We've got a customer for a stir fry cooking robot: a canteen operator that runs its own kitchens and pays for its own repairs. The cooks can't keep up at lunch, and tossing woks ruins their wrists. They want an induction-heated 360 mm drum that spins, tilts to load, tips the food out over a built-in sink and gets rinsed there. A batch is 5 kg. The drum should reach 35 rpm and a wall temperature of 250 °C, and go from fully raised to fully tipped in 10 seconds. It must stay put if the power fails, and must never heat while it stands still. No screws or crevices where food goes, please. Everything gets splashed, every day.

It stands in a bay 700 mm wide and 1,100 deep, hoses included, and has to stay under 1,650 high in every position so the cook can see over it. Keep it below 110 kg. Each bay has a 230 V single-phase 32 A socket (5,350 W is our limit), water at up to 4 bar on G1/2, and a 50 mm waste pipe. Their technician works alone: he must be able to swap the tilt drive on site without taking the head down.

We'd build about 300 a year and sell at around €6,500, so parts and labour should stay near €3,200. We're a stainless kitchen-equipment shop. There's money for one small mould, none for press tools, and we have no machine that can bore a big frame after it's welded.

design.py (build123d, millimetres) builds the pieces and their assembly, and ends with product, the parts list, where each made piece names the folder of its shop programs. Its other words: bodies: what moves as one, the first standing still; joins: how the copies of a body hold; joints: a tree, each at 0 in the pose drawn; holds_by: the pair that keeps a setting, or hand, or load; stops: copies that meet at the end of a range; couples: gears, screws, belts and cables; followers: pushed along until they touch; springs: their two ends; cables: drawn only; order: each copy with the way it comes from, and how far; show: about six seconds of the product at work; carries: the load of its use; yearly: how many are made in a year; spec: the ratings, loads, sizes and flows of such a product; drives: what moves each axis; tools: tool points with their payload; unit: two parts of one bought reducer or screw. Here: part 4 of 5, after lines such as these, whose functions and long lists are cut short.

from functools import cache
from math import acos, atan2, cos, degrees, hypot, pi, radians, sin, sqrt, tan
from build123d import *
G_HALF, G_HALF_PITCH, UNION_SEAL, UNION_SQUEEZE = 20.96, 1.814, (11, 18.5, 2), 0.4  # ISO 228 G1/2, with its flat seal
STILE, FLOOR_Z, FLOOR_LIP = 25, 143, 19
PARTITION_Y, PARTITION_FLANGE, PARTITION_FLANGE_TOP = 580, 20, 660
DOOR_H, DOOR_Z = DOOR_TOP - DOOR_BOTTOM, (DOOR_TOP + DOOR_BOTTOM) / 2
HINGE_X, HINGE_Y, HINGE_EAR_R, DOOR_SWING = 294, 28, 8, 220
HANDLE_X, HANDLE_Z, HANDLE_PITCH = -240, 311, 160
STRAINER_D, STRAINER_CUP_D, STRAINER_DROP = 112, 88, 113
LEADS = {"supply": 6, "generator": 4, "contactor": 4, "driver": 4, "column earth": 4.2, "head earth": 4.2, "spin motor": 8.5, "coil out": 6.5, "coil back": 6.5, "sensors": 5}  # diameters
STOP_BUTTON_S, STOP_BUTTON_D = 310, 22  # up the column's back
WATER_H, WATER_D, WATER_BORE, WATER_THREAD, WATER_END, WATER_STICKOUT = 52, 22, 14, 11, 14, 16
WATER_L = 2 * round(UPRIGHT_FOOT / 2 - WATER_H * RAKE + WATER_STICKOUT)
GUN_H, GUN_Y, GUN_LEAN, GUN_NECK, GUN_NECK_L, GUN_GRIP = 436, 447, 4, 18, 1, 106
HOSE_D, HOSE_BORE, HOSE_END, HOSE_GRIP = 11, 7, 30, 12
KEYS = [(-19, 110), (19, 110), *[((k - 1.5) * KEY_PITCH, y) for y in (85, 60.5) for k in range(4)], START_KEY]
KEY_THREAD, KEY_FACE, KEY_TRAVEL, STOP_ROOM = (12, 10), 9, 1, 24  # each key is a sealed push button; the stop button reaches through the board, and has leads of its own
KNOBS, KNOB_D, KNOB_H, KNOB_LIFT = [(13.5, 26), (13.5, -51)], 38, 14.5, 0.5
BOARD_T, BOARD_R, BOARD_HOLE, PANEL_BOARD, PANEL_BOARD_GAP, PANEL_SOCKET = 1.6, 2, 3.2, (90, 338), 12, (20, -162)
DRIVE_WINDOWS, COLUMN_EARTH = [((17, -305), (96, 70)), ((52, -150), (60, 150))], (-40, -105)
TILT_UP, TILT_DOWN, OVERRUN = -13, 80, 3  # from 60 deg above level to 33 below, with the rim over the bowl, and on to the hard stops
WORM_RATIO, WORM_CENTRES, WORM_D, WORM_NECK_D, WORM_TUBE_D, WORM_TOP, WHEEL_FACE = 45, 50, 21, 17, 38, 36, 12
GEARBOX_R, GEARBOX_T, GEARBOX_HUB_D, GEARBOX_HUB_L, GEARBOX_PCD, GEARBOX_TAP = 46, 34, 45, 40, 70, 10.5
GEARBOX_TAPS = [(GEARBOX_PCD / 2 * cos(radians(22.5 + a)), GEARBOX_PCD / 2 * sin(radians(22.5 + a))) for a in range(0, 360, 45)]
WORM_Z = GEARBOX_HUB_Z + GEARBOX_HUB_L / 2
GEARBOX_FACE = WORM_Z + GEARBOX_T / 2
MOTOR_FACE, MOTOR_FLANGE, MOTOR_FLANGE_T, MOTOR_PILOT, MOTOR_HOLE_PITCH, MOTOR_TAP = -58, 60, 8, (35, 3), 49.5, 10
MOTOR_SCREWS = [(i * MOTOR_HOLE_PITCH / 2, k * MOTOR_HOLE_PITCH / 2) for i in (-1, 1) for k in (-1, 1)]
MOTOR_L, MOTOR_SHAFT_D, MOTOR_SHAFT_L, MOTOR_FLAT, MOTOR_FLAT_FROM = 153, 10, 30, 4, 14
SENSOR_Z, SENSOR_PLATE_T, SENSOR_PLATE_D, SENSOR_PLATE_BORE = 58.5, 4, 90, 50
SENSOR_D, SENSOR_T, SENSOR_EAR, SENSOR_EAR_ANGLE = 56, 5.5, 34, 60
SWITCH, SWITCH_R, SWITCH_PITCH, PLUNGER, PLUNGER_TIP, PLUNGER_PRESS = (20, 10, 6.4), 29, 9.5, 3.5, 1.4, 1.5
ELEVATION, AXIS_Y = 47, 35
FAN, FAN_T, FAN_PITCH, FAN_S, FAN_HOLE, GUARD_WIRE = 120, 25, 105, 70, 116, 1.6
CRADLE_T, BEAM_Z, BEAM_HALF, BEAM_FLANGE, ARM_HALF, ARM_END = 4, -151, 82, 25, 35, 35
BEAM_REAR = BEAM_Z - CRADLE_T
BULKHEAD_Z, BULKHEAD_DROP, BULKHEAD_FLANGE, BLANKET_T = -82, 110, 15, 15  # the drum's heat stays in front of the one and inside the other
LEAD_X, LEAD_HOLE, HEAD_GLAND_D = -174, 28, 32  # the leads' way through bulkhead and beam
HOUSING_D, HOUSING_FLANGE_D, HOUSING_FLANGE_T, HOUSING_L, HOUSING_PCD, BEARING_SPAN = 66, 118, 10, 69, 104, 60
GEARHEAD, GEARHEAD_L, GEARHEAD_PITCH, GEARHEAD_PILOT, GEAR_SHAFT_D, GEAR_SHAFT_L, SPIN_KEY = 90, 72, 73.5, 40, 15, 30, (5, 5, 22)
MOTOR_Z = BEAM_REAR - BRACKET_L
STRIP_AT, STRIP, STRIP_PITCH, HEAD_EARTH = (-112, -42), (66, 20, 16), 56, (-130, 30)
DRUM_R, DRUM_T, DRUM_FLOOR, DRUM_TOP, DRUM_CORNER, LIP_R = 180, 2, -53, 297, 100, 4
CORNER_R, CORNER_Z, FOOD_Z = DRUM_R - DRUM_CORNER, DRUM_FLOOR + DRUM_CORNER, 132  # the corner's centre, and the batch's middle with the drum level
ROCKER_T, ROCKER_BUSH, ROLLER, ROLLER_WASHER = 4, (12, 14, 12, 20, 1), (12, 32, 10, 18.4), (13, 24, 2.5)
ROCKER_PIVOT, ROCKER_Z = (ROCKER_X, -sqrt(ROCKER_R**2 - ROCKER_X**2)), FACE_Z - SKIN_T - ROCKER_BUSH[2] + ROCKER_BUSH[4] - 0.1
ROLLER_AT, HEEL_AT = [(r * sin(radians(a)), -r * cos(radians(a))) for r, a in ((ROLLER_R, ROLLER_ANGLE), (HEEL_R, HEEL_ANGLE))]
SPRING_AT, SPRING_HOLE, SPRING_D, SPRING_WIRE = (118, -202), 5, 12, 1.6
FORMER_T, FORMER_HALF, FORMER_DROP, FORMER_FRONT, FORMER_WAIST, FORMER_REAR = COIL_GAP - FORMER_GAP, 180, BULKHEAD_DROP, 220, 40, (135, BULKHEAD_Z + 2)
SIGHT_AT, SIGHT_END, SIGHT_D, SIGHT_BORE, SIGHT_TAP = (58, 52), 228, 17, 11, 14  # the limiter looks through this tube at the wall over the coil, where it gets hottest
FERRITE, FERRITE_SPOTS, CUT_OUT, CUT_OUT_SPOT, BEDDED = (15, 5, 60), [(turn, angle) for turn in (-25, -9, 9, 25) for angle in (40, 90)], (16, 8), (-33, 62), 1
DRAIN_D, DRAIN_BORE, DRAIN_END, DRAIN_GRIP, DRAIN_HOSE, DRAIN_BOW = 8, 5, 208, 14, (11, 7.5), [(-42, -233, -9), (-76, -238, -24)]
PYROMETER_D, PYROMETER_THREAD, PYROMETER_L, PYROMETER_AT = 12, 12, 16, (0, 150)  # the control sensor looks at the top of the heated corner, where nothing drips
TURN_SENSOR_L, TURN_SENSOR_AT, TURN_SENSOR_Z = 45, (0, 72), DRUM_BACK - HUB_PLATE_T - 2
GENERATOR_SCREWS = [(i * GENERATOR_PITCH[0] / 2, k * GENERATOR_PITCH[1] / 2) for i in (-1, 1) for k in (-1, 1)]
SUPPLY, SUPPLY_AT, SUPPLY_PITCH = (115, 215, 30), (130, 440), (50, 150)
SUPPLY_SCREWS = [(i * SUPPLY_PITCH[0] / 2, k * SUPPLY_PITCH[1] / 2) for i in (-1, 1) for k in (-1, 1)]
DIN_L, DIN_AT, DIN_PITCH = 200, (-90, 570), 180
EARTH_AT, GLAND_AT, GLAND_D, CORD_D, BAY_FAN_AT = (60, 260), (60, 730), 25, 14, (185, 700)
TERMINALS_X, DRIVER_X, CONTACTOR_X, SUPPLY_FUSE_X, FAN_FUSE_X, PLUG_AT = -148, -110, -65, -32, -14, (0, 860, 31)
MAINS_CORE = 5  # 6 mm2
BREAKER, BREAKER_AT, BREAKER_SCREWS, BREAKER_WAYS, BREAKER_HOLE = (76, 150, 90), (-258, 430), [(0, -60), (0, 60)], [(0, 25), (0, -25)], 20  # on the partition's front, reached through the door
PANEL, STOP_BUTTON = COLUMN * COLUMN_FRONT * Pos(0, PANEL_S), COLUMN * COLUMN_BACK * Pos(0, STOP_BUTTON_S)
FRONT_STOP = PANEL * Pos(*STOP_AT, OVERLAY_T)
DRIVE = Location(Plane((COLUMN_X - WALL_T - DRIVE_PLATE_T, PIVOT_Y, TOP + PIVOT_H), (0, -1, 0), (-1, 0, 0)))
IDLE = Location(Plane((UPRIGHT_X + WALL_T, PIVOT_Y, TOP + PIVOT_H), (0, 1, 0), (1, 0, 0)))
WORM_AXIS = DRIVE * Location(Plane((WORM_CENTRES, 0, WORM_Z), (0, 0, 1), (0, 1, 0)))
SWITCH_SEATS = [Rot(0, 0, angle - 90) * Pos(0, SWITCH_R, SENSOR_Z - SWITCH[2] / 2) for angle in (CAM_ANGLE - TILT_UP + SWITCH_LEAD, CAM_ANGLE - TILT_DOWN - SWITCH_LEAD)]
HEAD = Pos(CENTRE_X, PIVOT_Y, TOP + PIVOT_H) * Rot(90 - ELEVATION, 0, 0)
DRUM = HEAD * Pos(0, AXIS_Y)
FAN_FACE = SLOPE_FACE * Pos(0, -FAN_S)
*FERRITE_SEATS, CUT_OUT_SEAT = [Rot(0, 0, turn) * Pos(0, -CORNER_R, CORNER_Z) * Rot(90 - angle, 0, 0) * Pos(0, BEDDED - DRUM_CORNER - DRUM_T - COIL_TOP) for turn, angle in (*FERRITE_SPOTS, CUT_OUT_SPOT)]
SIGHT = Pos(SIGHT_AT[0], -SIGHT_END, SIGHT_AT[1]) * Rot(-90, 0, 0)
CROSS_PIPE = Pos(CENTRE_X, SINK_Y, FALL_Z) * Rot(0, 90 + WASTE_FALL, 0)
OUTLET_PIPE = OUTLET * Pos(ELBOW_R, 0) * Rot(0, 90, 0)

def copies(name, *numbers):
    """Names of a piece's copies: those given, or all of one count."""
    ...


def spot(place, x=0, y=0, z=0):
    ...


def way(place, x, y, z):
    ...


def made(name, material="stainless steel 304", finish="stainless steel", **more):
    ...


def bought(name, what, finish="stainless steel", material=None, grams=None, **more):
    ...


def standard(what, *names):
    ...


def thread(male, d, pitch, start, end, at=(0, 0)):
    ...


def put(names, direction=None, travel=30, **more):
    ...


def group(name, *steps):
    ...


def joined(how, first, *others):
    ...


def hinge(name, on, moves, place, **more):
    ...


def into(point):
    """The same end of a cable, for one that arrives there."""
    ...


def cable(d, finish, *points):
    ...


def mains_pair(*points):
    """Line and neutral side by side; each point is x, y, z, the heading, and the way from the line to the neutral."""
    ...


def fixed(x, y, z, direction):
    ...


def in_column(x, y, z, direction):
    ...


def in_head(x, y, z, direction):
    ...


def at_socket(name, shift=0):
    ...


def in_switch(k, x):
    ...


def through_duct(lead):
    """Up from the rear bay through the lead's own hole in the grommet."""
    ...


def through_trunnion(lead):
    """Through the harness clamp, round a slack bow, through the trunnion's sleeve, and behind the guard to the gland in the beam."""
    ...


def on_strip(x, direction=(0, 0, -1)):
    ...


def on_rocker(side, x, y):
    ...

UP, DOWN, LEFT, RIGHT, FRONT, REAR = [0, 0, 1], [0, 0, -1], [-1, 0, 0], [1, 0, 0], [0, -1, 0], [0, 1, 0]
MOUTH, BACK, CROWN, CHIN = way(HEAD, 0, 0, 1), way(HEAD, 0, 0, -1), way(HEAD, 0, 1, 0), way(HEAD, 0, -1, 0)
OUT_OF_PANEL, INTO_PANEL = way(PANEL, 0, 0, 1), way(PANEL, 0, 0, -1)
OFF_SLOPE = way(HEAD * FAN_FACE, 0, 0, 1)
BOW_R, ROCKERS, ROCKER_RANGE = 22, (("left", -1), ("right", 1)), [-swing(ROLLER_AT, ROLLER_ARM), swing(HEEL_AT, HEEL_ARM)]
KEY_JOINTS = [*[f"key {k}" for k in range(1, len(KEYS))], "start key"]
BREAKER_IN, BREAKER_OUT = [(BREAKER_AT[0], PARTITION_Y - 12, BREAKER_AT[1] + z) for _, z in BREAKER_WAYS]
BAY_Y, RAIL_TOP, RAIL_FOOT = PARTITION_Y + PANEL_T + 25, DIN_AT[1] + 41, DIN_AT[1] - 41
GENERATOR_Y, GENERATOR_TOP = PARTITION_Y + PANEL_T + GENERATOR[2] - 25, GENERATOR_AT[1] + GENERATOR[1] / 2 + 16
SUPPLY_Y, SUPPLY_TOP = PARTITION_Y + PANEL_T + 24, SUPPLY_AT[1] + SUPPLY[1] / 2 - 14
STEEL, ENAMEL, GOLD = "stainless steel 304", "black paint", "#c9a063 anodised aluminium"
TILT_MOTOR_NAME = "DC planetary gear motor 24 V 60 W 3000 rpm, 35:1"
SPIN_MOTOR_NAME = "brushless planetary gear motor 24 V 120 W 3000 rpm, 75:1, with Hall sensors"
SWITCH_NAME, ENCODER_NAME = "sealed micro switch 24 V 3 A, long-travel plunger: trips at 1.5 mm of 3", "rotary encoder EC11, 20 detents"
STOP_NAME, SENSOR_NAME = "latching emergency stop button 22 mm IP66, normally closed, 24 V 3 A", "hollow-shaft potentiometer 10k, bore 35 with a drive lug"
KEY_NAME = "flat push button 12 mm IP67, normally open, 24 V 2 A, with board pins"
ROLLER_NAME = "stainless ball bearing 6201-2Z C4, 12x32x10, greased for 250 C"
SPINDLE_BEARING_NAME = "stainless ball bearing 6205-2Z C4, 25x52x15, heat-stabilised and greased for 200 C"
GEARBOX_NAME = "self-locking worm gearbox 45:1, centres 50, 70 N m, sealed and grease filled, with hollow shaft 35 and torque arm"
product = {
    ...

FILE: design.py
    "pieces": {name: piece for entry in [
        *map(made, ["Floor", "Leg channel", "Leg", "Side panel", "Partition", "Front rail", "Rear rail", "Fascia", "Fascia end", "Worktop", "Stiffener", "Rear cover", "Cover filler",
                    "Upper hinge", "Lower hinge", "Nut plate", "Hinge pin", "Door pan", "Column band", "Column back", "Column wall", "Column base", "Drive plate", "Column frame", "Column land", "Column cover",
                    "Upright band", "Upright back", "Upright inner wall", "Upright outer wall", "Upright base", "Round cover", "Gun holder", "Gun ring", "Bearing seat", "Drive seat", "Limit cam", "Pillar", "Sensor plate",
                    "Head shell", "Head front", "Cradle", "Drive trunnion", "Idle trunnion", "Hatch land", "Chin cover", "Chin hook", "Back land", "Back cover", "Coil bracket", "Left coil bracket",
                    "Mouth ring", "Bulkhead", "Lead guard", "Spindle", "Inner spacer", "Collar", "Rocker", "Roller pin"]),
        made("Door liner", "stainless steel 430"),
        made("Water pipe", threads=[thread(True, G_HALF, G_HALF_PITCH, 0, WATER_THREAD), thread(True, G_HALF, G_HALF_PITCH, WATER_L, WATER_L - WATER_THREAD)]),
        *[made(name, "PVC", "#d8d6d0 plastic") for name in ("Cross pipe", "Outlet pipe")],
        made("Panel overlay", "acrylic", "black plastic"),
        made("Display lens", "acrylic", "#1d1416 plastic"),
        made("Knob", "aluminium 6061-T6", GOLD),
        *[made(name, "FR4", "green plastic") for name in ("Panel board", "Control board")],
        *[made(name, "aluminium 6061-T6", "aluminium") for name in ("Motor bracket", "Spindle housing", "Bearing spacer")],
        made("Thrust washer", "PTFE", "white plastic"),
        made("Coil former", "PPS-GF40", "#5a4630 plastic", threads=[{"male": False, "d": PYROMETER_D, "pitch": 1, "from": spot(SIGHT), "to": spot(SIGHT, 0, 0, SIGHT_TAP)}]),
        *[made(name, "steel DC01", ENAMEL) for name in ("Drum", "Drum rim")],
        *[made(name, "mild steel S235", ENAMEL) for name in ("Stirrer", "Drum hub", "Hub plate")],

        standard("CLINCH M4", "Rear nut", "Rail nut", "Coil nut", "Column cover nut", "Chin nut", "Back nut"), standard("STUD M5x16", "Earth stud"), standard("STANDOFF M3x16", "Standoff"),
        standard("ISO7380 M3x6", "Sensor screw"), standard("ISO7380 M3x8", "Board screw"), standard("ISO7380 M3x10", "Strip screw"),
        standard("ISO7380 M4x6", "Supply screw", "Chin screw", "Back screw", "Rear screw", "Rail screw"), standard("ISO7380 M4x8", "Handle screw", "Breaker screw", "Column cover screw", "Coil screw"),
        standard("ISO7380 M4x35", "Fan screw"), standard("ISO7380 M5x10", "Hinge screw", "Generator screw", "Idle seat screw"),
        standard("ISO7380 M5x12", "Round cover screw"), standard("ISO7380 M5x16", "Drive seat screw"), standard("ISO7380 M6x10", "Roller screw", "Clamp screw"), standard("ISO7380 M6x12", "Pillar screw"),
        standard("ISO4762 M2x10", "Switch screw"), standard("ISO4762 M4x8", "Earth screw"), standard("ISO4762 M5x16", "Tilt motor screw"),
        standard("ISO4762 M6x40", "Housing screw"), standard("ISO4762 M6x90", "Spin motor screw"), standard("ISO4762 M8x10", "Stop screw"), standard("ISO4762 M8x70", "Draw bolt"),
        standard("ISO4026 M4x16", "Knob screw"), standard("ISO4026 M6x8", "Collar screw"),
        standard("ISO10511 M4", "Fan nut"), standard("ISO4032 M5", "Earth nut"), standard("ISO4035 M12x1", "Sensor nut"), standard("ISO7089 M12", "Roller washer"), standard("ROD M6x16", "Pillar stud"), standard("ISO2338 12x24", "Torque pin"), standard("ISO2338 8x14", "Hub dowel"),
        *[bought(name, SPINDLE_BEARING_NAME, material="stainless steel 420") for name in ("Spindle bearing outer", "Spindle bearing inner")],
        *[bought(name, ROLLER_NAME, material="stainless steel 420", grams=grams) for name, grams in (("Roller", 25), ("Roller inner", 12))],
        bought("Rocker bush", "flanged plain bush ISO 3547 12x14x12, PTFE-lined bronze", "bronze", "phosphor bronze"),
        bought("Tilt bush", "flanged plain bush ISO 3547 35x39x12, PTFE-lined bronze", "bronze", "phosphor bronze"),
        bought("Roller spring", "extension spring 1.6 x 12, 195 free, 0.46 N/mm, 28 N at 234", material="stainless spring steel 301", grams=58, flexible=True),
        bought("Post bolt", "serrated flange bolt DIN 6921 M8x16", material=STEEL, threads=[thread(True, 8, 1.25, 0, -16)]),
        bought("Weld nut", "weld nut DIN 929 M8", material=STEEL, threads=[thread(False, 8, 1.25, 0, 6.5)]),
        bought("Earth washer", "toothed lock washer DIN 6798 A M5", material=STEEL), bought("Earth screw washer", "toothed lock washer DIN 6798 A M4", material=STEEL),
        bought("Harness clamp", "cable clamp, P-clip 17 mm", "black plastic", "PA6"),
        bought("Wheel key", "parallel key DIN 6885-3 AB 10x6x40", "steel", "steel C45"),
        bought("Circlip", "circlip DIN 471 35", "blackened steel", "spring steel", flexible=True), bought("Shim", "shim ring DIN 988 35x45x0.6", "steel", "steel DC01"),
        bought("Trunnion seal", "shaft seal DIN 3760 35x45x7 NBR", "black rubber", "rubber NBR"), bought("Trunnion sleeve", "PTFE tube 25 x 23, flared at both ends", "white plastic", "PTFE"),
        bought("Torque bush", "rubber bush 12x22x12", "black rubber", "rubber NR"),
        bought("Cover gasket", "self-adhesive EPDM foam tape 2 mm", "black rubber", "foam"), bought("Draw washer", "wedge-locking washer pair DIN 25201 M8, 8.7 x 13.5 x 2", material="stainless steel 316"),
        bought("Spindle seal", "shaft seal DIN 3760 32x47x7 FKM", "#5b3a29 rubber", "rubber FKM"),

        bought("Foot", "adjustable bullet foot for 50 mm tube", material=STEEL, grams=160),
        bought("Hinge bush", "slit clip-in plain bush 6x8x9", "grey plastic", "acetal (POM)"),
        bought("Handle", "bow handle, 160 centres", "aluminium", "aluminium 6061-T6", threads=[thread(False, 4, 0.7, 0, 8, (0, side * HANDLE_PITCH / 2)) for side in (-1, 1)]),
        bought("Door catch", "snap-in magnetic catch 36 x 8, 40 N", "grey plastic", "PA6", 14),
        bought("Sink", "deep-drawn inset sink 370 x 418", material=STEEL),
        bought("Strainer", "basket strainer waste 112 with 50 mm tail", material=STEEL, grams=220, threads=[thread(True, STRAINER_CUP_D, 2, -1, -24)]),
        bought("Strainer nut", "back nut of the strainer waste", "#d8d6d0 plastic", "PP", threads=[thread(False, STRAINER_CUP_D, 2, 0, 10)]),
        bought("Sink elbow", "PVC waste elbow 50, 85 deg, with a lip seal for the strainer's tail", "#d8d6d0 plastic", "PVC"), bought("Outlet elbow", "PVC waste elbow 50, 90 deg", "#d8d6d0 plastic", "PVC"),
        bought("Spray gun", "push-button spray gun G1/2 with valve", "black plastic", "PP", 130, threads=[thread(True, G_HALF, G_HALF_PITCH, -GUN_NECK_L, 1 - GUN_NECK_L - WATER_THREAD)]),
        bought("Swivel nut", "hose union G1/2 with ferrule", "chrome", "brass CW617N", threads=[thread(False, G_HALF, G_HALF_PITCH, 0, 1 - WATER_THREAD)]),
        bought("Union seal", "flat seal G1/2, 18.5 x 11 x 2 EPDM", "black rubber", "rubber EPDM"),
        bought("Gun hose", "braided EPDM water hose DN7, 1 m", material="rubber EPDM", grams=150, tube=HOSE_D),
        bought("Feed hose", "braided EPDM water hose DN7, 0.4 m", material="rubber EPDM", grams=60, tube=HOSE_D),

        bought("Induction generator", "induction generator 230 V 5 kW, 20 to 40 kHz, with fans, pan detection, thermal cut-out and a power limit, set to 4.9 kW", "aluminium", "aluminium 6061-T6", 4500,
               threads=[thread(False, 5, 0.8, 0, -12, at) for at in GENERATOR_SCREWS]),
        bought("Power supply", "enclosed power supply 230 V to 24 V 350 W, fused", "aluminium", "aluminium 5052-H32", 760, threads=[thread(False, 4, 0.7, 0, -7, at) for at in SUPPLY_SCREWS]),
        bought("DIN rail", "top-hat rail EN 60715 35 x 7.5", "zinc steel", "galvanised steel DX51D"),
        bought("Mains terminals", "rail terminal block L, N and four-way PE, 10 mm2 57 A", "grey plastic", "PA6 V0", 70),
        bought("Circuit breaker", "two-pole circuit breaker 230 V C32 with 30 mA residual current trip, in an IP65 box with a hinged window", "white plastic", "PC V0", 480,
               threads=[thread(False, 4, 0.7, 0, 8, at) for at in BREAKER_SCREWS]),
        bought("Contactor", "four-pole contactor 32 A, coil 24 V 5 W", "dark grey plastic", "PA6 V0", 480),
        bought("Supply fuse", "rail fuse holder, one pole and neutral, with a fuse 10 x 38, 230 V 6 A", "white plastic", "PA6 V0", 70),
        bought("Fan fuse", "rail fuse holder, one pole and return, with a fuse 10 x 38, 24 V 1 A", "white plastic", "PA6 V0", 70),
        bought("Cord gland", "cable gland M25", "chrome", "brass CW617N", 60, threads=[thread(True, GLAND_D, 1.5, 0, -10)]),
        bought("Gland nut", "gland lock nut M25", "chrome", "brass CW617N", threads=[thread(False, GLAND_D, 1.5, 0, 5)]),
        bought("Mains plug", "plug IEC 60309 230 V 32 A", "#2050a0 plastic", "PA6", 220),
        bought("Grommet", "rubber cable entry grommet 44, pierced for nine leads", "black rubber", "rubber EPDM"),
        bought("Partition grommet", "open grommet 20 x 14", "black rubber", "rubber EPDM"), bought("Bulkhead grommet", "open grommet 28 x 22", "#b04a30 rubber", "silicone"),
        bought("Head gland", "cable gland M32 with a five-way insert", "chrome", "brass CW617N", 90, threads=[thread(True, HEAD_GLAND_D, 1.5, 0, 11)]),
        bought("Head gland nut", "gland lock nut M32", "chrome", "brass CW617N", threads=[thread(False, HEAD_GLAND_D, 1.5, 0, 5)]),
        bought("Stop switch", STOP_NAME, "#e0b000 plastic", "PA6", 25, threads=[thread(True, STOP_BUTTON_D, 1, 0, -14)]),
        bought("Stop button", STOP_NAME, "#c0281e plastic", "PA6", 12),
        bought("Stop switch nut", "panel nut M22x1", "black plastic", "PA6", threads=[thread(False, STOP_BUTTON_D, 1, 0, 4)]),
        bought("Key switch", KEY_NAME, GOLD, "aluminium 6061-T6", 4, threads=[thread(True, KEY_THREAD[0], 0.75, 0, -KEY_THREAD[1])]),
        bought("Key", KEY_NAME, GOLD, "aluminium 6061-T6", 1),
        bought("Key nut", "panel nut M12x0.75", "chrome", "brass C360", threads=[thread(False, KEY_THREAD[0], 0.75, 0, 2)]),
        bought("Light pipe", "flanged light pipe 3 mm", "clear", "PC"),
        bought("Encoder", ENCODER_NAME, "zinc steel", "zinc", 4), bought("Encoder shaft", ENCODER_NAME, "aluminium", "aluminium 6061-T6", 2),
        bought("Spin driver", "brushless motor driver 24 V 15 A, for a top-hat rail", "black paint", "aluminium 6061-T6", 180),
        bought("Gearbox case", GEARBOX_NAME, "aluminium", "aluminium A380", 900, threads=[*[thread(False, 8, 1.25, GEARBOX_FACE, GEARBOX_FACE - GEARBOX_TAP, at) for at in GEARBOX_TAPS],
               *[{"male": False, "d": 5, "pitch": 0.8, "from": [WORM_CENTRES + x, MOTOR_FACE, WORM_Z + z], "to": [WORM_CENTRES + x, MOTOR_FACE + MOTOR_TAP, WORM_Z + z]} for x, z in MOTOR_SCREWS]]),
        bought("Worm wheel", GEARBOX_NAME, "bronze", "phosphor bronze", 550), bought("Worm", GEARBOX_NAME, "steel", "case-hardening steel 16MnCr5", 200),
        bought("Tilt motor", TILT_MOTOR_NAME, "dark grey paint", "mild steel S235", 1600), bought("Tilt motor shaft", TILT_MOTOR_NAME, "steel", "steel C45", 30),
        bought("Spin motor", SPIN_MOTOR_NAME, "dark grey paint", "aluminium A380", 2900),
        bought("Spin motor shaft", SPIN_MOTOR_NAME, "steel", "steel C45", 70),
        bought("Limit switch", SWITCH_NAME, "black plastic", "PBT-GF30", 2), bought("Switch plunger", SWITCH_NAME, "#c0281e plastic", "acetal (POM)"),
        bought("Angle sensor", SENSOR_NAME, "#2050a0 plastic", "PBT-GF30", 18), bought("Angle sensor rotor", SENSOR_NAME, "aluminium", "aluminium 6061-T6", 8),
        bought("Fan", "axial fan 120 x 25, 24 V 6 W", "black plastic", "PBT-GF30", 170),
        bought("Fan guard", "wire finger guard 120", "chrome", "mild steel S235", 35),
        bought("Induction coil", "litz wire 10 mm2 in three wraps of polyimide tape for 4 kV, wound as a coil of 20 turns in two layers, 5 kW", "copper", "copper", 1100),
        bought("Heat liner", "mica-faced microporous insulating mat 4 mm", "#b8b0a0 plastic", "mica", 160),
        bought("Heat blanket", "foil-faced glass fibre blanket 15 mm, 500 C", "aluminium", "glass fibre felt", 450),
        bought("Drain hose", "silicone hose 7.5 x 11", "grey rubber", "silicone", tube=DRAIN_HOSE[0]),
        bought("Ferrite bar", "MnZn ferrite bar 60 x 15 x 5", "dark grey plastic", "ferrite", 22),
        bought("Thermal cut-out", "thermal cut-out KSD301 150 C with NTC thermistor", "white plastic", "ceramic", 6),
        bought("Infrared sensor", "miniature infrared temperature sensor M12x1, 24 V, 0 to 500 C", material=STEEL, grams=25, threads=[thread(True, PYROMETER_D, 1, 0, PYROMETER_THREAD)]),
        bought("Heat limiter", "latching infrared temperature limiter M12x1, 24 V, with a 0 to 5 V output; its contact opens at 300 C or when its lens is fouled", material=STEEL, grams=25, threads=[thread(True, PYROMETER_D, 1, 0, PYROMETER_THREAD)]),
        bought("Turn sensor", "inductive proximity sensor M12x1, 24 V, NPN, range 4 mm, for 180 C", material=STEEL, grams=25, threads=[thread(True, PYROMETER_D, 1, 0, -TURN_SENSOR_L)]),
        bought("Terminal strip", "ceramic terminal strip, 9 poles, 24 V 10 A", "white plastic", "ceramic", 42),
    ] for name, piece in entry.items()},

    "bodies": {
        "frame": ["Floor-1"],
        "door": ["Door pan-1", "Door liner-1", "Handle-1", *copies("Handle screw", 2), *copies("Hinge bush", 2)],
        "head": ["Head shell-1", "Head front-1", "Mouth ring-1", "Cradle-1", "Bulkhead-1", "Heat blanket-1", "Lead guard-1", "Bulkhead grommet-1", "Head gland-1", "Head gland nut-1",
                 "Drive trunnion-1", "Trunnion sleeve-1", "Idle trunnion-1", *copies("Thrust washer", 2), "Wheel key-1", "Worm wheel-1", "Limit cam-1", "Shim-1", "Circlip-1",
                 "Angle sensor rotor-1", "Hatch land-1", "Chin cover-1", "Chin hook-1", *copies("Chin screw", 2), *copies("Chin nut", 2), "Back land-1", *copies("Back nut", 6), "Back cover-1", *copies("Back screw", 6), "Fan-1", "Fan guard-1",
                 *copies("Fan screw", 4), *copies("Fan nut", 4), "Left coil bracket-1", "Coil bracket-1", *copies("Coil nut", 4), "Coil former-1", "Induction coil-1", "Heat liner-1", *copies("Ferrite bar", 8), "Drain hose-1",
                 "Thermal cut-out-1", *copies("Coil screw", 4), "Infrared sensor-1", "Heat limiter-1", "Turn sensor-1", *copies("Sensor nut", 3), "Terminal strip-1", *copies("Strip screw", 2), "Earth screw-1", "Earth screw washer-1", "Spindle housing-1",
                 *copies("Housing screw", 4), "Spindle seal-1", *copies("Spindle bearing outer", 2), "Bearing spacer-1", "Motor bracket-1", "Spin motor-1",
                 *copies("Spin motor screw", 4), *copies("Roller pin", 2), *copies("Roller screw", 2), "Roller spring-1"],
        "drum": ["Drum-1", "Drum rim-1", "Stirrer-1", "Drum hub-1", "Hub plate-1", "Draw washer-1", "Draw bolt-1", "Hub dowel-1", "Spindle-1", "Inner spacer-1", "Collar-1", "Collar screw-1", *copies("Spindle bearing inner", 2), "Spin motor shaft-1"],
        "worm": ["Worm-1", "Tilt motor shaft-1"],
        **{f"{name} rocker": [f"Rocker-{k}", f"Rocker bush-{k}", f"Roller inner-{k}", f"Roller washer-{k}", f"Roller pin-{k + 2}", f"Roller screw-{k + 2}"] for k, (name, _) in enumerate(ROCKERS, 1)},
        "left roller": ["Roller-1"], "right roller": ["Roller-2"],
        "power knob": ["Knob-1", "Knob screw-1", "Encoder shaft-1"], "speed knob": ["Knob-2", "Knob screw-2", "Encoder shaft-2"],
        "up plunger": ["Switch plunger-1"], "down plunger": ["Switch plunger-2"], "stop button": ["Stop button-1"], "front stop button": ["Stop button-2"],
        **{name: [f"Key-{k}"] for k, name in enumerate(KEY_JOINTS, 1)},
    },

    # Laps are spot welded; seams that show are TIG welded, ground and brushed; all free sheet edges are deburred.
    # The drive plate is welded to its base from the side away from the wall, and the trunnions on one bar through both bores.
    # The hub's face is seam welded into the drum's floor, ground smooth and enamelled over. The drum is rinsed where it is, and only a fitter takes it out.
    # Set screws, studs and the screws of the handle and of both drives go in with thread locker. The draw bolt is A4-80, and is tightened to 20 N m, or 14 kN.
    # Glue is silicone sealant under sink, strainer, column and upright, heat-proof silicone at coil and blanket, solvent cement on PVC,
    # sealing foam tape behind the panel, acrylic adhesive within it, and retaining compound on the torque pin.
    "joins": [
        *joined("weld", "Floor-1", *copies("Leg channel", 2), *copies("Side panel", 2), "Partition-1", "Nut plate-1"),
        *joined("weld", "Leg channel-1", *copies("Leg", 1, 2)), *joined("weld", "Leg channel-2", *copies("Leg", 3, 4)),
        *[join for side in copies("Side panel", 2) for join in joined("weld", side, "Partition-1", "Front rail-1", "Rear rail-1", "Fascia-1", "Worktop-1")],
        *joined("weld", "Side panel-2", "Cover filler-1"), *joined("weld", "Fascia-1", *copies("Fascia end", 2)), *joined("weld", "Worktop-1", *copies("Stiffener", 2)),
        *joined("weld", "Upper hinge-1", "Front rail-1", "Hinge pin-1"), *joined("weld", "Lower hinge-1", "Hinge pin-2"),
        *joined("weld", "Door pan-1", "Door liner-1"), *joined("snap", "Door pan-1", *copies("Hinge bush", 2)), *joined("snap", "Door catch-1", "Front rail-1"),
        *joined("press", "Partition-1", *copies("Rail nut", 2), "Earth stud-1"), *joined("snap", "Partition-1", *copies("Partition grommet", 2)),
        *joined("press", "Side panel-1", *copies("Rear nut", 1, 2, 3)), *joined("press", "Side panel-2", *copies("Rear nut", 4, 5, 6)),
        *[[f"Foot-{k}", f"Leg-{k}", "press"] for k in range(1, 5)],
        *joined("glue", "Worktop-1", "Sink-1", "Column base-1", "Upright base-1"), *joined("glue", "Sink-1", "Strainer-1"), *joined("glue", "Cross pipe-1", "Sink elbow-1", "Outlet elbow-1"), *joined("glue", "Outlet elbow-1", "Outlet pipe-1"),
        *joined("press", "Sink elbow-1", "Strainer-1"),  # the elbow's rubber lip grips the strainer's tail
        *joined("snap", "DIN rail-1", "Mains terminals-1", "Spin driver-1", "Contactor-1", "Supply fuse-1", "Fan fuse-1"),
        *joined("weld", "Column band-1", "Column back-1"), *[join for strip in ("Column band-1", "Column back-1") for join in joined("weld", strip, "Column wall-1", "Column base-1", "Column frame-1")],
        *joined("weld", "Column frame-1", "Column land-1"), *joined("press", "Column land-1", *copies("Column cover nut", 4)), *joined("glue", "Column land-1", "Cover gasket-1"),
        *joined("weld", "Column base-1", "Drive plate-1", *copies("Weld nut", 4)), *joined("press", "Drive plate-1", *copies("Standoff", 4)), *joined("press", "Grommet-1", "Column base-1"),
        *[join for strip in ("Upright band-1", "Upright back-1") for join in joined("weld", strip, "Upright inner wall-1", "Upright outer wall-1", "Upright base-1", "Water pipe-1")],
        *joined("weld", "Upright band-1", "Upright back-1", "Gun holder-1", "Gun ring-1"), *joined("weld", "Upright base-1", *copies("Weld nut", 5, 6)),
        *joined("rests", "Swivel nut-1", "Gun holder-1"), *joined("crimp", "Gun hose-1", *copies("Swivel nut", 1, 2)), *joined("crimp", "Feed hose-1", *copies("Swivel nut", 3, 4)),
        *joined("glue", "Panel overlay-1", "Column band-1", "Display lens-1", *copies("Light pipe", 10)),
        *joined("solder", "Panel board-1", *copies("Encoder", 2), *copies("Key switch", len(KEYS))),
        *joined("press", "Drive seat-1", "Trunnion seal-1", "Tilt bush-1"), *joined("press", "Bearing seat-1", "Trunnion seal-2", "Tilt bush-2"),
        *joined("glue", "Drive plate-1", "Torque pin-1"), *joined("press", "Torque bush-1", "Gearbox case-1", "Torque pin-1"), *joined("snap", "Drive trunnion-1", "Trunnion sleeve-1"),
        *joined("weld", "Head shell-1", "Head front-1", "Cradle-1", "Bulkhead-1", "Back land-1", "Left coil bracket-1", "Coil bracket-1"), *joined("weld", "Bulkhead-1", "Left coil bracket-1", "Coil bracket-1"),
        *joined("weld", "Cradle-1", "Drive trunnion-1", "Idle trunnion-1"),
        *joined("weld", "Lead guard-1", "Cradle-1", "Bulkhead-1"), *joined("snap", "Bulkhead-1", "Bulkhead grommet-1"), *joined("glue", "Head shell-1", "Heat blanket-1"),
        *joined("weld", "Head front-1", "Hatch land-1", "Mouth ring-1"), *joined("weld", "Chin cover-1", "Chin hook-1"), *joined("press", "Hatch land-1", *copies("Chin nut", 2)), *joined("press", "Back land-1", *copies("Back nut", 6)),
        *joined("press", "Left coil bracket-1", *copies("Coil nut", 1, 2)), *joined("press", "Coil bracket-1", *copies("Coil nut", 3, 4)),
        *joined("glue", "Coil former-1", "Induction coil-1", "Heat liner-1"), *joined("glue", "Induction coil-1", *copies("Ferrite bar", 8), "Thermal cut-out-1"),
        *joined("press", "Coil former-1", "Drain hose-1"), *[[f"Rocker-{k}", f"Rocker bush-{k}", "press"] for k in (1, 2)],
        *joined("press", "Spindle housing-1", "Spindle seal-1"), *joined("press", "Spindle-1", *copies("Spindle bearing inner", 2), "Hub dowel-1"),
        *joined("weld", "Drum-1", "Drum rim-1", "Stirrer-1", "Drum hub-1", "Hub plate-1"), *joined("weld", "Drum hub-1", "Hub plate-1"),
    ],

    "joints": [
        hinge("tilt", "frame", "head", IDLE, range=[TILT_UP, TILT_DOWN]),
        hinge("spin", "head", "drum", DRUM * Pos(0, 0, BEAM_Z + BEARING_SPAN / 2)),
        hinge("worm", "frame", "worm", WORM_AXIS),
        *[{"name": f"{name} rocker", "type": "hinge", "on": "head", "moves": f"{name} rocker", "at": on_rocker(side, *ROCKER_PIVOT), "axis": way(HEAD, 0, 0, side), "range": ROCKER_RANGE} for name, side in ROCKERS],
        *[hinge(f"{name} roller", f"{name} rocker", f"{name} roller", DRUM * Pos(side * ROLLER_AT[0], ROLLER_AT[1], ROCKER_Z - ROLLER_WASHER[2] - ROLLER[2] / 2)) for name, side in ROCKERS],
        hinge("door", "frame", "door", Pos(HINGE_X, HINGE_Y, DOOR_Z), range=[0, DOOR_SWING]),
        *[hinge(name, "frame", name, PANEL * Pos(KNOBS[k]), holds_by=[f"Encoder-{k + 1}", f"Encoder shaft-{k + 1}"]) for k, name in enumerate(("power knob", "speed knob"))],
        *[{"name": name, "type": "slide", "on": "frame", "moves": name, "at": spot(DRIVE * seat), "axis": way(DRIVE * seat, 0, 1, 0), "range": [0, PLUNGER - 0.5]} for name, seat in zip(("up plunger", "down plunger"), SWITCH_SEATS)],
        *[{"name": name, "type": "slide", "on": "frame", "moves": f"{name} button", "at": spot(seat), "axis": way(seat, 0, 0, -1), "range": [0, 4], "holds_by": [f"Stop switch-{k}", f"Stop button-{k}"]}
          for k, (name, seat) in enumerate((("stop", STOP_BUTTON), ("front stop", FRONT_STOP)), 1)],
        *[{"name": name, "type": "slide", "on": "frame", "moves": name, "at": spot(PANEL, *at), "axis": INTO_PANEL, "range": [0, KEY_TRAVEL], "holds_by": "hand"} for name, at in zip(KEY_JOINTS, KEYS)],
    ],
    "stops": [{"joint": "door", "at": 0, "between": ["Door liner-1", "Door catch-1"]}, {"joint": "door", "at": DOOR_SWING, "between": ["Door pan-1", "Side panel-2"]},
              *[{"joint": f"{name} rocker", "at": end, "between": [f"Rocker-{k}", "Mouth ring-1"]} for k, (name, _) in enumerate(ROCKERS, 1) for end in ROCKER_RANGE]],
    "couples": [
        {"follows": "worm", "drive": "tilt", "ratio": WORM_RATIO, "between": ["Worm-1", "Worm wheel-1"], "unit": True},
        *[{"follows": name, "drive": "spin", "between": [f"Roller-{k + 1}", "Drum-1"], "friction": True} for k, name in enumerate(("left roller", "right roller"))],
    ],
    "followers": [*[{"joint": name, "between": [f"Switch plunger-{k + 1}", "Limit cam-1"], "toward": -1} for k, name in enumerate(("up plunger", "down plunger"))],
                  *[{"joint": f"{name} rocker", "between": [f"Roller-{k}", "Drum-1"], "toward": -1} for k, (name, _) in enumerate(ROCKERS, 1)]],
    "springs": [{"copy": "Roller spring-1", **{end: [f"{name} rocker", on_rocker(side, SPRING_AT[0] - SPRING_HOLE / 2, SPRING_AT[1])] for end, (name, side) in zip(("from", "to"), ROCKERS)}}],

    # Tilt: the bridge holds the motor to 2.3 A, or 0.108 N m; x 35 x 0.8 x 45 x 0.45 gives 60 N m, and 3000 rpm gives 11.4 deg/s.
    #   It has no brake: at a lead angle of 4.7 deg the worm locks itself. The drum tips down only while its key is held.
    #   The controller reads the motor's current: at 15 N m over the running load (with the drum tipped, about 120 N at the head's lower lip, but 375 N under the chin's lowest corner) it stops, and backs off 10 deg.
    # Spin: 0.38 N m x 75 x 0.7 gives 20 N m at 40 rpm; the driver is set to 10.5 A, or 30 N m.
    "drives": [
        {"joint": "tilt", "by": ["Tilt motor-1", "Tilt motor shaft-1"], "rated": 60, "peak": 60, "speed": 11.4, "brake": False},
        {"joint": "spin", "by": ["Spin motor-1", "Spin motor shaft-1"], "rated": 20, "peak": 30, "speed": 240, "brake": False},
    ],
    "tools": [{"on": "Drum-1", "at": spot(DRUM, 0, -DRUM_R * 2 / 3, FOOD_Z), "payload_kg": 5}],
    "carries": [{"on": ["Drum-1"], "newtons": 50}],

    # Rails: 230 V 23 A from the plug through terminals, the C32 breaker and two poles of the contactor to the generator; line and neutral are 6 mm2 each.
    #   The power supply branches off before the contactor, through a 6 A fuse.
    #   24 V 14.6 A from the power supply: straight to the control board's two fuses, through a 1 A fuse to the bay's fan, and through the contactor's other two poles to the spin driver.
    #   5 V 0.5 A from the control board's regulator, for both boards and the angle sensor.
    # Tilt motor (0.6 A running, 2.3 A at most): a current-limiting bridge with a shunt on the control board, whose two inputs the limit switches break; cable 6.
    # Spin motor (7 A, 10.5 A peak) and Hall sensors: spin driver in the bay, cable 8.5 through the trunnion.
    # Coil (48 A): generator, two double-insulated litz leads through the trunnion. A timer on the control board enables it for 0.6 s after each notch
    #   that passes the turn sensor, so a jammed drum is heated no longer than that, whatever the controller does.
    #   The controller asks for no heat below 17 rpm, and cuts the heat before it stops the spin.
    # Head fan, infrared sensor, heat limiter, turn sensor and cut-out: control board, screened eight-core cable 5 through the trunnion to the terminal strip.
    # Angle sensor, limit switches, panel, generator, spin driver and contactor coil: control board, a cable each.
    # The stop buttons in front and behind, in series, feed a self-holding relay, and through it the tilt bridge and the contactor's coil.
    #   Either cuts the heat and both drives, and only the start key pulls the relay in again.
    #   The heat limiter and the coil's cut-out lie in the contactor coil's return, which the controller reads; the limiter stays open until the mains are switched off.
    # All leads in the head are silicone, for 180 C; they twist over the 350 mm between harness clamp and gland.
    # The cabinet has a 6 mm2 earth lead from the terminals, and column and head one of 4 mm2 each. The column is shut, and its walls shed the 4 W of both boards.
    "cables": [
        cable(CORD_D, "black rubber", fixed(*PLUG_AT, RIGHT), fixed(GLAND_AT[0], PLUG_AT[1] - 65, 25, FRONT), fixed(*GLAND_AT, FLOOR_Z - 35, UP), fixed(*GLAND_AT, FLOOR_Z + 40, UP), fixed(GLAND_AT[0], GLAND_AT[1], 430, UP),
              fixed(-20, GLAND_AT[1], 515, LEFT), fixed(TERMINALS_X, 690, 570, FRONT), fixed(TERMINALS_X, BAY_Y + 22, 570, FRONT)),
        cable(MAINS_CORE, "#7fa020 rubber", fixed(TERMINALS_X + 10, BAY_Y - 10, DIN_AT[1] - 23, DOWN), fixed(-100, BAY_Y - 10, 490, RIGHT), fixed(20, BAY_Y - 10, 490, RIGHT), fixed(EARTH_AT[0] - 12, BAY_Y - 15, 440, DOWN), fixed(EARTH_AT[0], BAY_Y - 17, EARTH_AT[1] + 3, DOWN)),
        *mains_pair((TERMINALS_X - 6, BAY_Y, DIN_AT[1] - 23, DOWN, RIGHT), (-200, BAY_Y + 3, 512, LEFT, DOWN), (BREAKER_IN[0], BAY_Y + 6, BREAKER_IN[2] + 27, DOWN, RIGHT), (BREAKER_IN[0], PARTITION_Y + 4, BREAKER_IN[2], FRONT, RIGHT), (*BREAKER_IN, FRONT, RIGHT)),
        *mains_pair((*BREAKER_OUT, REAR, RIGHT), (BREAKER_OUT[0], PARTITION_Y + 8, BREAKER_OUT[2], REAR, RIGHT), (-245, BAY_Y + 25, 450, UP, RIGHT), (-195, BAY_Y + 20, 493, RIGHT, DOWN), (-108, BAY_Y + 8, 495, RIGHT, DOWN),
                    (CONTACTOR_X - 13, BAY_Y + 5, RAIL_FOOT, UP, RIGHT)),
        *mains_pair(*[(CONTACTOR_X - 13, y, z, heading, RIGHT) for y, z, heading in ((BAY_Y + 20, RAIL_TOP, UP), (BAY_Y + 50, RAIL_TOP + 30, REAR), (GENERATOR_Y, RAIL_TOP, DOWN), (GENERATOR_Y, GENERATOR_TOP, DOWN))]),
        cable(6, "#6b3a1e rubber", fixed(CONTACTOR_X - 7, BAY_Y + 14, RAIL_FOOT, DOWN), fixed(SUPPLY_FUSE_X - 20, BAY_Y + 14, RAIL_FOOT - 20, RIGHT), fixed(SUPPLY_FUSE_X, BAY_Y + 14, RAIL_FOOT, UP)),
        cable(6, "#6b3a1e rubber", fixed(SUPPLY_FUSE_X, BAY_Y + 14, RAIL_TOP, UP), fixed(SUPPLY_FUSE_X + 26, BAY_Y + 14, RAIL_TOP + 26, RIGHT), fixed(65, BAY_Y + 14, 610, [1, 0, -1]), fixed(SUPPLY_AT[0] - 35, SUPPLY_Y, SUPPLY_TOP, DOWN)),
        cable(6, "#c0281e rubber", fixed(SUPPLY_AT[0], SUPPLY_Y, SUPPLY_TOP, UP), fixed(SUPPLY_AT[0] - 70, SUPPLY_Y, RAIL_TOP + 25, LEFT), fixed(CONTACTOR_X + 40, BAY_Y, RAIL_TOP + 25, LEFT), fixed(CONTACTOR_X + 14, BAY_Y, RAIL_TOP, DOWN)),

        cable(LEADS["supply"], "#c0281e rubber", fixed(SUPPLY_AT[0] + 18, SUPPLY_Y, SUPPLY_TOP, UP), fixed(90, BAY_Y + 70, 615, [-1, 1, 0]), fixed(-60, BAY_Y + 110, 620, LEFT), fixed(-200, BAY_Y + 50, 615, [-1, -1, 0]), *through_duct("supply"),
              in_column(-70, -335, 55, [0, -1, 1]), into(at_socket("supply"))),
        cable(6, "#c0281e rubber", fixed(CONTACTOR_X + 11, BAY_Y - 13, RAIL_TOP, UP), fixed(FAN_FUSE_X - 20, BAY_Y - 13, RAIL_TOP + 20, RIGHT), fixed(FAN_FUSE_X, BAY_Y - 13, RAIL_TOP, DOWN)),
        cable(3, "black rubber", fixed(FAN_FUSE_X, BAY_Y + 14, RAIL_FOOT, DOWN), fixed(50, BAY_Y + 18, 480, [1, 0, -1]), fixed(BAY_FAN_AT[0], BAY_Y + 15, 260, DOWN),
              fixed(BAY_FAN_AT[0], BAY_FAN_AT[1] - FAN / 2, FLOOR_Z + FAN_T / 2, REAR)),
        cable(LEADS["contactor"], "grey rubber", fixed(CONTACTOR_X + 14, BAY_Y + 28, RAIL_FOOT, DOWN), fixed(-110, BAY_Y + 50, RAIL_FOOT - 28, LEFT), fixed(-200, BAY_Y + 35, RAIL_FOOT - 15, LEFT), *through_duct("contactor"),
              in_column(-72, -320, 50, [0, -1, 2]), into(at_socket("contactor"))),
        cable(LEADS["column earth"], "#7fa020 rubber", fixed(TERMINALS_X - 11, BAY_Y + 3, DIN_AT[1] + 23, UP), fixed(-200, BAY_Y + 22, 625, LEFT), *through_duct("column earth"), in_column(-66, -230, 30, UP), in_column(*COLUMN_EARTH, 4.5, RIGHT)),
        cable(6, "#c0281e rubber", fixed(CONTACTOR_X + 14, BAY_Y - 8, RAIL_FOOT, DOWN), fixed(CONTACTOR_X - 10, BAY_Y - 8, RAIL_FOOT - 22, LEFT), fixed(DRIVER_X + 8, BAY_Y - 8, RAIL_FOOT, UP)),
        cable(LEADS["driver"], "grey rubber", fixed(DRIVER_X - 8, BAY_Y + 18, RAIL_FOOT, DOWN), fixed(-150, BAY_Y + 32, RAIL_FOOT - 20, LEFT), fixed(-215, BAY_Y + 25, RAIL_FOOT + 10, [-1, 0, 1]), *through_duct("driver"),
              in_column(-72, -300, 42, [0, -1, 2]), into(at_socket("driver"))),
        cable(LEADS["generator"], "grey rubber", fixed(-150, GENERATOR_Y, GENERATOR_TOP, UP), *through_duct("generator"), in_column(-70, -290, 55, UP), in_column(-40, -265, 50, FRONT), into(at_socket("generator"))),
        cable(LEADS["coil out"], "#e8e0d0 rubber", fixed(-190, GENERATOR_Y, GENERATOR_TOP, UP), *through_duct("coil out"), *through_trunnion("coil out"), in_head(-170, -34, -207, (0.2, -1, 0)), in_head(-150, -70, -180, (0.6, -0.5, 1)),
              in_head(-75, -90, -95, (1, -0.1, 1)), in_head(-38, -88, -68, (1, -0.3, 0.6))),
        cable(LEADS["coil back"], "#e8e0d0 rubber", fixed(-175, GENERATOR_Y, GENERATOR_TOP, UP), *through_duct("coil back"), *through_trunnion("coil back"), in_head(-179, -34, -213, (0.2, -1, 0)), in_head(-156, -77, -181, (0.6, -0.5, 1)),
              in_head(-75, -100, -90, (0.8, -0.3, 1)), in_head(-50, -124, -56, (0.2, -1, 1)), in_head(-47, -141, -25, (0, -0.2, 1))),
        cable(LEADS["head earth"], "#7fa020 rubber", fixed(TERMINALS_X - 11, BAY_Y - 12, DIN_AT[1] + 23, UP), fixed(-200, BAY_Y + 12, 620, LEFT), *through_duct("head earth"), *through_trunnion("head earth"),
              in_head(-165, 35, -205, (0.7, 1, 0)), in_head(HEAD_EARTH[0], AXIS_Y + HEAD_EARTH[1], BEAM_REAR - 5, (0, 0, 1))),
        cable(LEADS["spin motor"], "black rubber", fixed(DRIVER_X, BAY_Y + 5, RAIL_TOP, UP), fixed(DRIVER_X - 30, BAY_Y + 2, RAIL_TOP + 28, LEFT), fixed(-215, BAY_Y - 3, RAIL_TOP + 24, LEFT), *through_duct("spin motor"), *through_trunnion("spin motor"),
              in_head(-130, 18, -232, (1, 0.2, -0.1)), in_head(-GEARHEAD / 2, AXIS_Y, MOTOR_Z - 55, (1, 0, 0))),
        cable(LEADS["sensors"], "grey rubber", at_socket("head"), in_column(5, -215, 66, UP), *through_trunnion("sensors"), in_head(-152, 12, -208, (1, -0.2, 0)), on_strip(-20, (0, 0, 1))),
        cable(3, "black rubber", on_strip(10), in_head(-100, -55, BEAM_REAR - 38, (0, -1, 0)), in_head(-85, -115, -160, (0, -1, 1)), ("head", spot(HEAD * FAN_FACE, -FAN / 2, -30, -FAN_T / 2), RIGHT)),
        cable(3, "black rubber", on_strip(-5), in_head(-112, 50, BEAM_REAR - 42, (0, 1, 0)), in_head(-50, 165, BEAM_Z - 12, (1, 0.7, 1)), in_head(0, AXIS_Y + PYROMETER_AT[1], BULKHEAD_Z - PYROMETER_L, (0, 0, 1))),
        cable(3, "black rubber", on_strip(2), in_head(-102, 50, BEAM_REAR - 42, (0.2, 1, 0)), in_head(-55, 122, BEAM_REAR - 33, (0.5, 0.6, 0.6)), in_head(-25, 127, BEAM_Z + 2, (0.5, -0.2, 1)), in_head(0, AXIS_Y + TURN_SENSOR_AT[1], TURN_SENSOR_Z - TURN_SENSOR_L, (0, 0, 1))),
        cable(3, "black rubber", ("head", spot(DRUM * SIGHT, 0, 0, -PYROMETER_L), CHIN), in_head(66, -225, 32, (0.3, 0, -1)), in_head(88, -185, -45, (0, 0.6, -1)), in_head(70, -90, -150, (-0.6, 0.5, -0.6)), in_head(-20, -56, -198, (-1, 0.2, 0)),
              in_head(-72, -22, -198, (-1, 0.7, 0.2)), on_strip(20, (0, 0, 1))),
        cable(3, "white rubber", on_strip(-12), in_head(-122, -55, BEAM_REAR - 38, (0, -1, 0)), in_head(-120, -110, -130, (0, -1, 2)), ("head", spot(DRUM * CUT_OUT_SEAT, 0, -CUT_OUT[1] / 2, -CUT_OUT[0] / 2), way(DRUM * CUT_OUT_SEAT, 0, 0, 1))),
        cable(6, "black rubber", at_socket("motor"), in_column(WORM_CENTRES, MOTOR_FACE - MOTOR_L, WORM_Z, UP)),
        cable(5, "grey rubber", at_socket("panel"), in_column(90, -340, 48, [-1, -2, 0]), ("frame", spot(PANEL, *PANEL_SOCKET, -PANEL_BOARD_GAP - BOARD_T), OUT_OF_PANEL)),
        cable(4, "grey rubber", at_socket("angle"), in_column(20, -200, 74, UP), in_column(20, -70, 74, UP), in_column(16, -23, SENSOR_Z + SENSOR_PLATE_T + SENSOR_T - 1, UP)),
        *[cable(1.6, "grey rubber", at_socket("down", k), in_column(36 + k, -225, 66, UP), in_column(45 + k, -100, 68, UP), in_column(62 + k, -35, 68, UP), in_column(62 + k, 8, 56, UP), in_switch(1, -k)) for k in (-1, 2)],
        *[cable(1.6, "grey rubber", at_socket("up", k), in_column(-18 + k, -225, 40, UP), in_column(-28 + k, -110, 44, UP), in_column(-60 + k, -45, 56, UP), in_column(-60 + k, 8, 56, UP), in_switch(0, -k)) for k in (-1, 2)],
        cable(2, "#c0281e rubber", at_socket("stop", -2), in_column(-25, -220, 46, UP), in_column(-25, -130, 46, UP), ("frame", spot(STOP_BUTTON, -4, 0, -40), REAR)),
        cable(2, "#c0281e rubber", ("frame", spot(STOP_BUTTON, 4, 0, -40), FRONT), in_column(-20, -130, 50, DOWN), in_column(30, -300, 88, [0, -1, -1]), ("frame", spot(FRONT_STOP, -4, 0, -40), OUT_OF_PANEL)),
        cable(2, "#c0281e rubber", ("frame", spot(FRONT_STOP, 4, 0, -40), INTO_PANEL), in_column(30, -306, 80, [0, 1, 0.5]), into(at_socket("stop", 2))),
    ],

    "order": [
        put("Floor-1"),
        put("Leg channel-1", path=[[0, 5, 0], [0, 0, -60]]), put("Leg channel-2", DOWN, 60), put("Nut plate-1", path=[[0, 25, 0], [0, 0, -30]]), put(copies("Leg", 4), DOWN, 30),
        group("left side", put("Side panel-1"), put(copies("Rear nut", 1, 2, 3), FRONT, 10)), put("@left side", LEFT, 60),
        group("right side", put("Side panel-2"), put(copies("Rear nut", 4, 5, 6), FRONT, 10), put("Cover filler-1", REAR, 10)), put("@right side", RIGHT, 60),
        group("partition", put("Partition-1"), put(copies("Rail nut", 2), FRONT, 10), put("Earth stud-1", FRONT, 30)), put("@partition", UP, 600),
        put("Front rail-1", UP, 220), put("Rear rail-1", UP, 100),
        group("upper hinge", put("Upper hinge-1"), put("Hinge pin-1", DOWN, 10)), put("@upper hinge", FRONT, 40),
        group("fascia", put("Fascia-1"), put("Fascia end-1", LEFT, 10), put("Fascia end-2", RIGHT, 10)), put("@fascia", FRONT, 60),
        group("worktop", put("Worktop-1"), put(copies("Stiffener", 2), DOWN, 70)), put("@worktop", UP, 80),
        put(copies("Foot", 4), DOWN, 40), put("Door catch-1", FRONT, 40),

        put("Fan-2", path=[[0, 0, 10], [0, 250, 0]]), put("Fan guard-2", DOWN, 50), put(copies("Fan screw", 5, 6, 7, 8), DOWN, 50), put(copies("Fan nut", 5, 6, 7, 8), UP, 15),
        put("Cord gland-1", DOWN, 30), put("Gland nut-1", UP, 20), put("Earth washer-1", REAR, 30), put("Earth nut-1", REAR, 30),
        put("Induction generator-1", REAR, 320), put(copies("Generator screw", 4), FRONT, 20),
        put("Power supply-1", REAR, 320), put(copies("Supply screw", 4), path=[[0, -20, 0], [0, 0, -60], [0, -580, 0]]),
        put("DIN rail-1", REAR, 320), put(copies("Rail screw", 2), REAR, 320), put(["Mains terminals-1", "Spin driver-1", "Contactor-1", "Supply fuse-1", "Fan fuse-1"], REAR, 320), put("Mains plug-1", REAR, 100),
        group("sink", put("Sink-1"), put("Strainer-1", UP, 320), put("Strainer nut-1", DOWN, 130)), put("@sink", UP, 310),
        group("waste", put("Sink elbow-1"), put("Cross pipe-1", way(CROSS_PIPE, 0, 0, 1), 35), put("Outlet elbow-1", way(CROSS_PIPE, 0, 0, 1), 35)), put("@waste", path=[[0, 0, -35], [0, -320, 0]]),
        put("Outlet pipe-1", way(OUTLET_PIPE, 0, 0, 1), 640),

        group("column",
              put("Column base-1"), put(copies("Weld nut", 4), UP, 10),
              group("drive plate", put("Drive plate-1"), put(copies("Standoff", 4), RIGHT, 20)), put("@drive plate", UP, 20),
              put("Column band-1", UP, 470), put("Column back-1", REAR, 20), put("Column wall-1", RIGHT, 20),
              group("cover frame", put("Column land-1"), put(copies("Column cover nut", 4), RIGHT, 10), put("Column frame-1", LEFT, 10)), put("@cover frame", LEFT, 20),
              group("drive seat", put("Drive seat-1"), put("Trunnion seal-1", RIGHT, 20), put("Tilt bush-1", LEFT, 20)),
              put("@drive seat", path=[[-10, 0, 0], [0, 0, -80], [-130, 0, 0]]), put(copies("Drive seat screw", 3), RIGHT, 25), put("Torque pin-1", LEFT, 130)),
        put("@column", UP, 30), put(copies("Post bolt", 1, 3), path=[[0, 0, -220], [20, 0, 0], [0, -480, 0]]), put(copies("Post bolt", 2, 4), path=[[0, 0, -95], [20, 0, 0], [0, 280, 0]]), put("Grommet-1", UP, 20),
        put(copies("Partition grommet", 2), REAR, 20), put("Circuit breaker-1", path=[[0, -10, 0], [30, 0, -30], [0, -580, 0]]), put(copies("Breaker screw", 2), REAR, 320),

        group("head",
              put("Head shell-1"), put("Cradle-1", BACK, 360), put("Bulkhead-1", MOUTH, 370),
              group("left coil bracket", put("Left coil bracket-1"), put(copies("Coil nut", 1, 2), CHIN, 10)), put("@left coil bracket", MOUTH, 380),
              group("right coil bracket", put("Coil bracket-1"), put(copies("Coil nut", 3, 4), CHIN, 10)), put("@right coil bracket", MOUTH, 380),
              put("Drive trunnion-1", LEFT, 20), put("Idle trunnion-1", RIGHT, 20), put("Lead guard-1", MOUTH, 370), put("Heat blanket-1", MOUTH, 370),
              group("head front", put("Hatch land-1"), put(copies("Chin nut", 2), CROWN, 10), put("Head front-1", CHIN, 10), put("Mouth ring-1", MOUTH, 20)), put("@head front", path=[way(HEAD, 0, 0, 600)]),
              group("back land", put("Back land-1"), put(copies("Back nut", 6), MOUTH, 10)), put("@back land", BACK, 20),
              put("Trunnion sleeve-1", LEFT, 120), put("Bulkhead grommet-1", BACK, 20),
              put("Head gland-1", path=[way(HEAD, 0, 0, -40), [40, 0, 0], way(HEAD, 0, 0, -140)]), put("Head gland nut-1", path=[way(HEAD, *move) for move in ((0, 0, 15), (0, -70, 0), (0, 0, -60), (60, 60, 0), (0, 0, -130))]),
              put("Infrared sensor-1", BACK, 250), put("Sensor nut-1", MOUTH, 380),
              group("turn sensor", put("Turn sensor-1"), put("Sensor nut-2", MOUTH, 25)), put("@turn sensor", MOUTH, 400), put("Sensor nut-3", path=[way(HEAD, *move) for move in ((0, 0, -32), (-40, 40, 0), (0, 0, -200))]),
              put("Fan-1", path=[way(HEAD * FAN_FACE, 0, 0, -6), way(HEAD, 0, 0, 165), way(HEAD, 0, -130, 0)]), put("Fan guard-1", OFF_SLOPE, 20),
              put(copies("Fan screw", 4), OFF_SLOPE, 45), put(copies("Fan nut", 4), path=[way(HEAD * FAN_FACE, 0, 0, -12), way(HEAD, 0, 0, 165), way(HEAD, 0, -130, 0)]),
              group("coil", put("Coil former-1"), put("Induction coil-1", in_place="wound"), put("Heat liner-1", CROWN, 90),
                    *[put(name, way(DRUM * seat, 0, -1, 0), 20) for name, seat in zip([*copies("Ferrite bar", 8), "Thermal cut-out-1"], [*FERRITE_SEATS, CUT_OUT_SEAT])]),
              put("@coil", path=[way(HEAD, 0, FORMER_DROP, 0), way(HEAD, 0, 0, 370)]), *[put(copies("Coil screw", k, k + 1), path=[way(HEAD, 0, FORMER_DROP, 0), way(HEAD, 0, 0, 240)]) for k in (1, 3)],
              put("Drain hose-1", in_place="threaded"), put("Heat limiter-1", CHIN, 70),
              group("spindle", put("Spindle housing-1"), put("Spindle seal-1", MOUTH, 20), put(["Spindle bearing outer-1", "Spindle bearing inner-1"], BACK, 70), put(["Bearing spacer-1", "Inner spacer-1"], BACK, 55),
                    put(["Spindle bearing outer-2", "Spindle bearing inner-2"], BACK, 25), put("Spindle-1", MOUTH, 100), put("Collar-1", BACK, 30), put("Collar screw-1", LEFT, 40), put("Hub dowel-1", MOUTH, 20)),  # the press bears on the rear inner ring
              put("@spindle", MOUTH, 470), put("Motor bracket-1", BACK, 170), put(copies("Housing screw", 4), BACK, 170),
              put("Terminal strip-1", BACK, 170), put(copies("Strip screw", 2), BACK, 20), put("Earth screw washer-1", BACK, 20), put("Earth screw-1", BACK, 20),
              *[step for k, (name, side) in enumerate(ROCKERS, 1) for step in (
                  group(f"{name} rocker", put(f"Roller pin-{k + 2}"), put([f"Roller-{k}", f"Roller inner-{k}"], MOUTH, 20), put(f"Roller washer-{k}", MOUTH, 10), put(f"Rocker-{k}", MOUTH, 10),
                        put(f"Roller screw-{k + 2}", MOUTH, 20), put(f"Rocker bush-{k}", BACK, 20), put(f"Roller pin-{k}", BACK, 20)),
                  put(f"@{name} rocker", path=[way(HEAD, 0, 0, -12), way(HEAD, -80 * side, 110, 0), way(HEAD, 0, 0, 80)]), put(f"Roller screw-{k}", MOUTH, 20))],
              put("Roller spring-1", in_place="threaded"),
              group("chin cover", put("Chin cover-1"), put("Chin hook-1", CROWN, 10)), put("@chin cover", path=[way(HEAD, 0, -14, 14)]), put(copies("Chin screw", 2), CHIN, 15),
              put("Thrust washer-1", LEFT, 100), put("Thrust washer-2", RIGHT, 50)),
        put("@head", RIGHT, 120),

        group("upright",
              put("Upright base-1"), put(copies("Weld nut", 5, 6), UP, 10), put("Upright band-1", UP, 470), put("Upright back-1", REAR, 20), put("Water pipe-1", FRONT, 280), put("Upright inner wall-1", LEFT, 20), put(["Gun holder-1", "Gun ring-1"], FRONT, 20),
              put("Bearing seat-1", RIGHT, 40), put(copies("Idle seat screw", 3), LEFT, 20), put("Upright outer wall-1", RIGHT, 20), put("Trunnion seal-2", LEFT, 20), put("Tilt bush-2", RIGHT, 30)),
        put("@upright", RIGHT, 50), put("Post bolt-5", path=[[0, 0, -220], [-25, 0, 0], [0, -480, 0]]), put("Post bolt-6", path=[[0, 0, -95], [-25, 0, 0], [0, 280, 0]]),
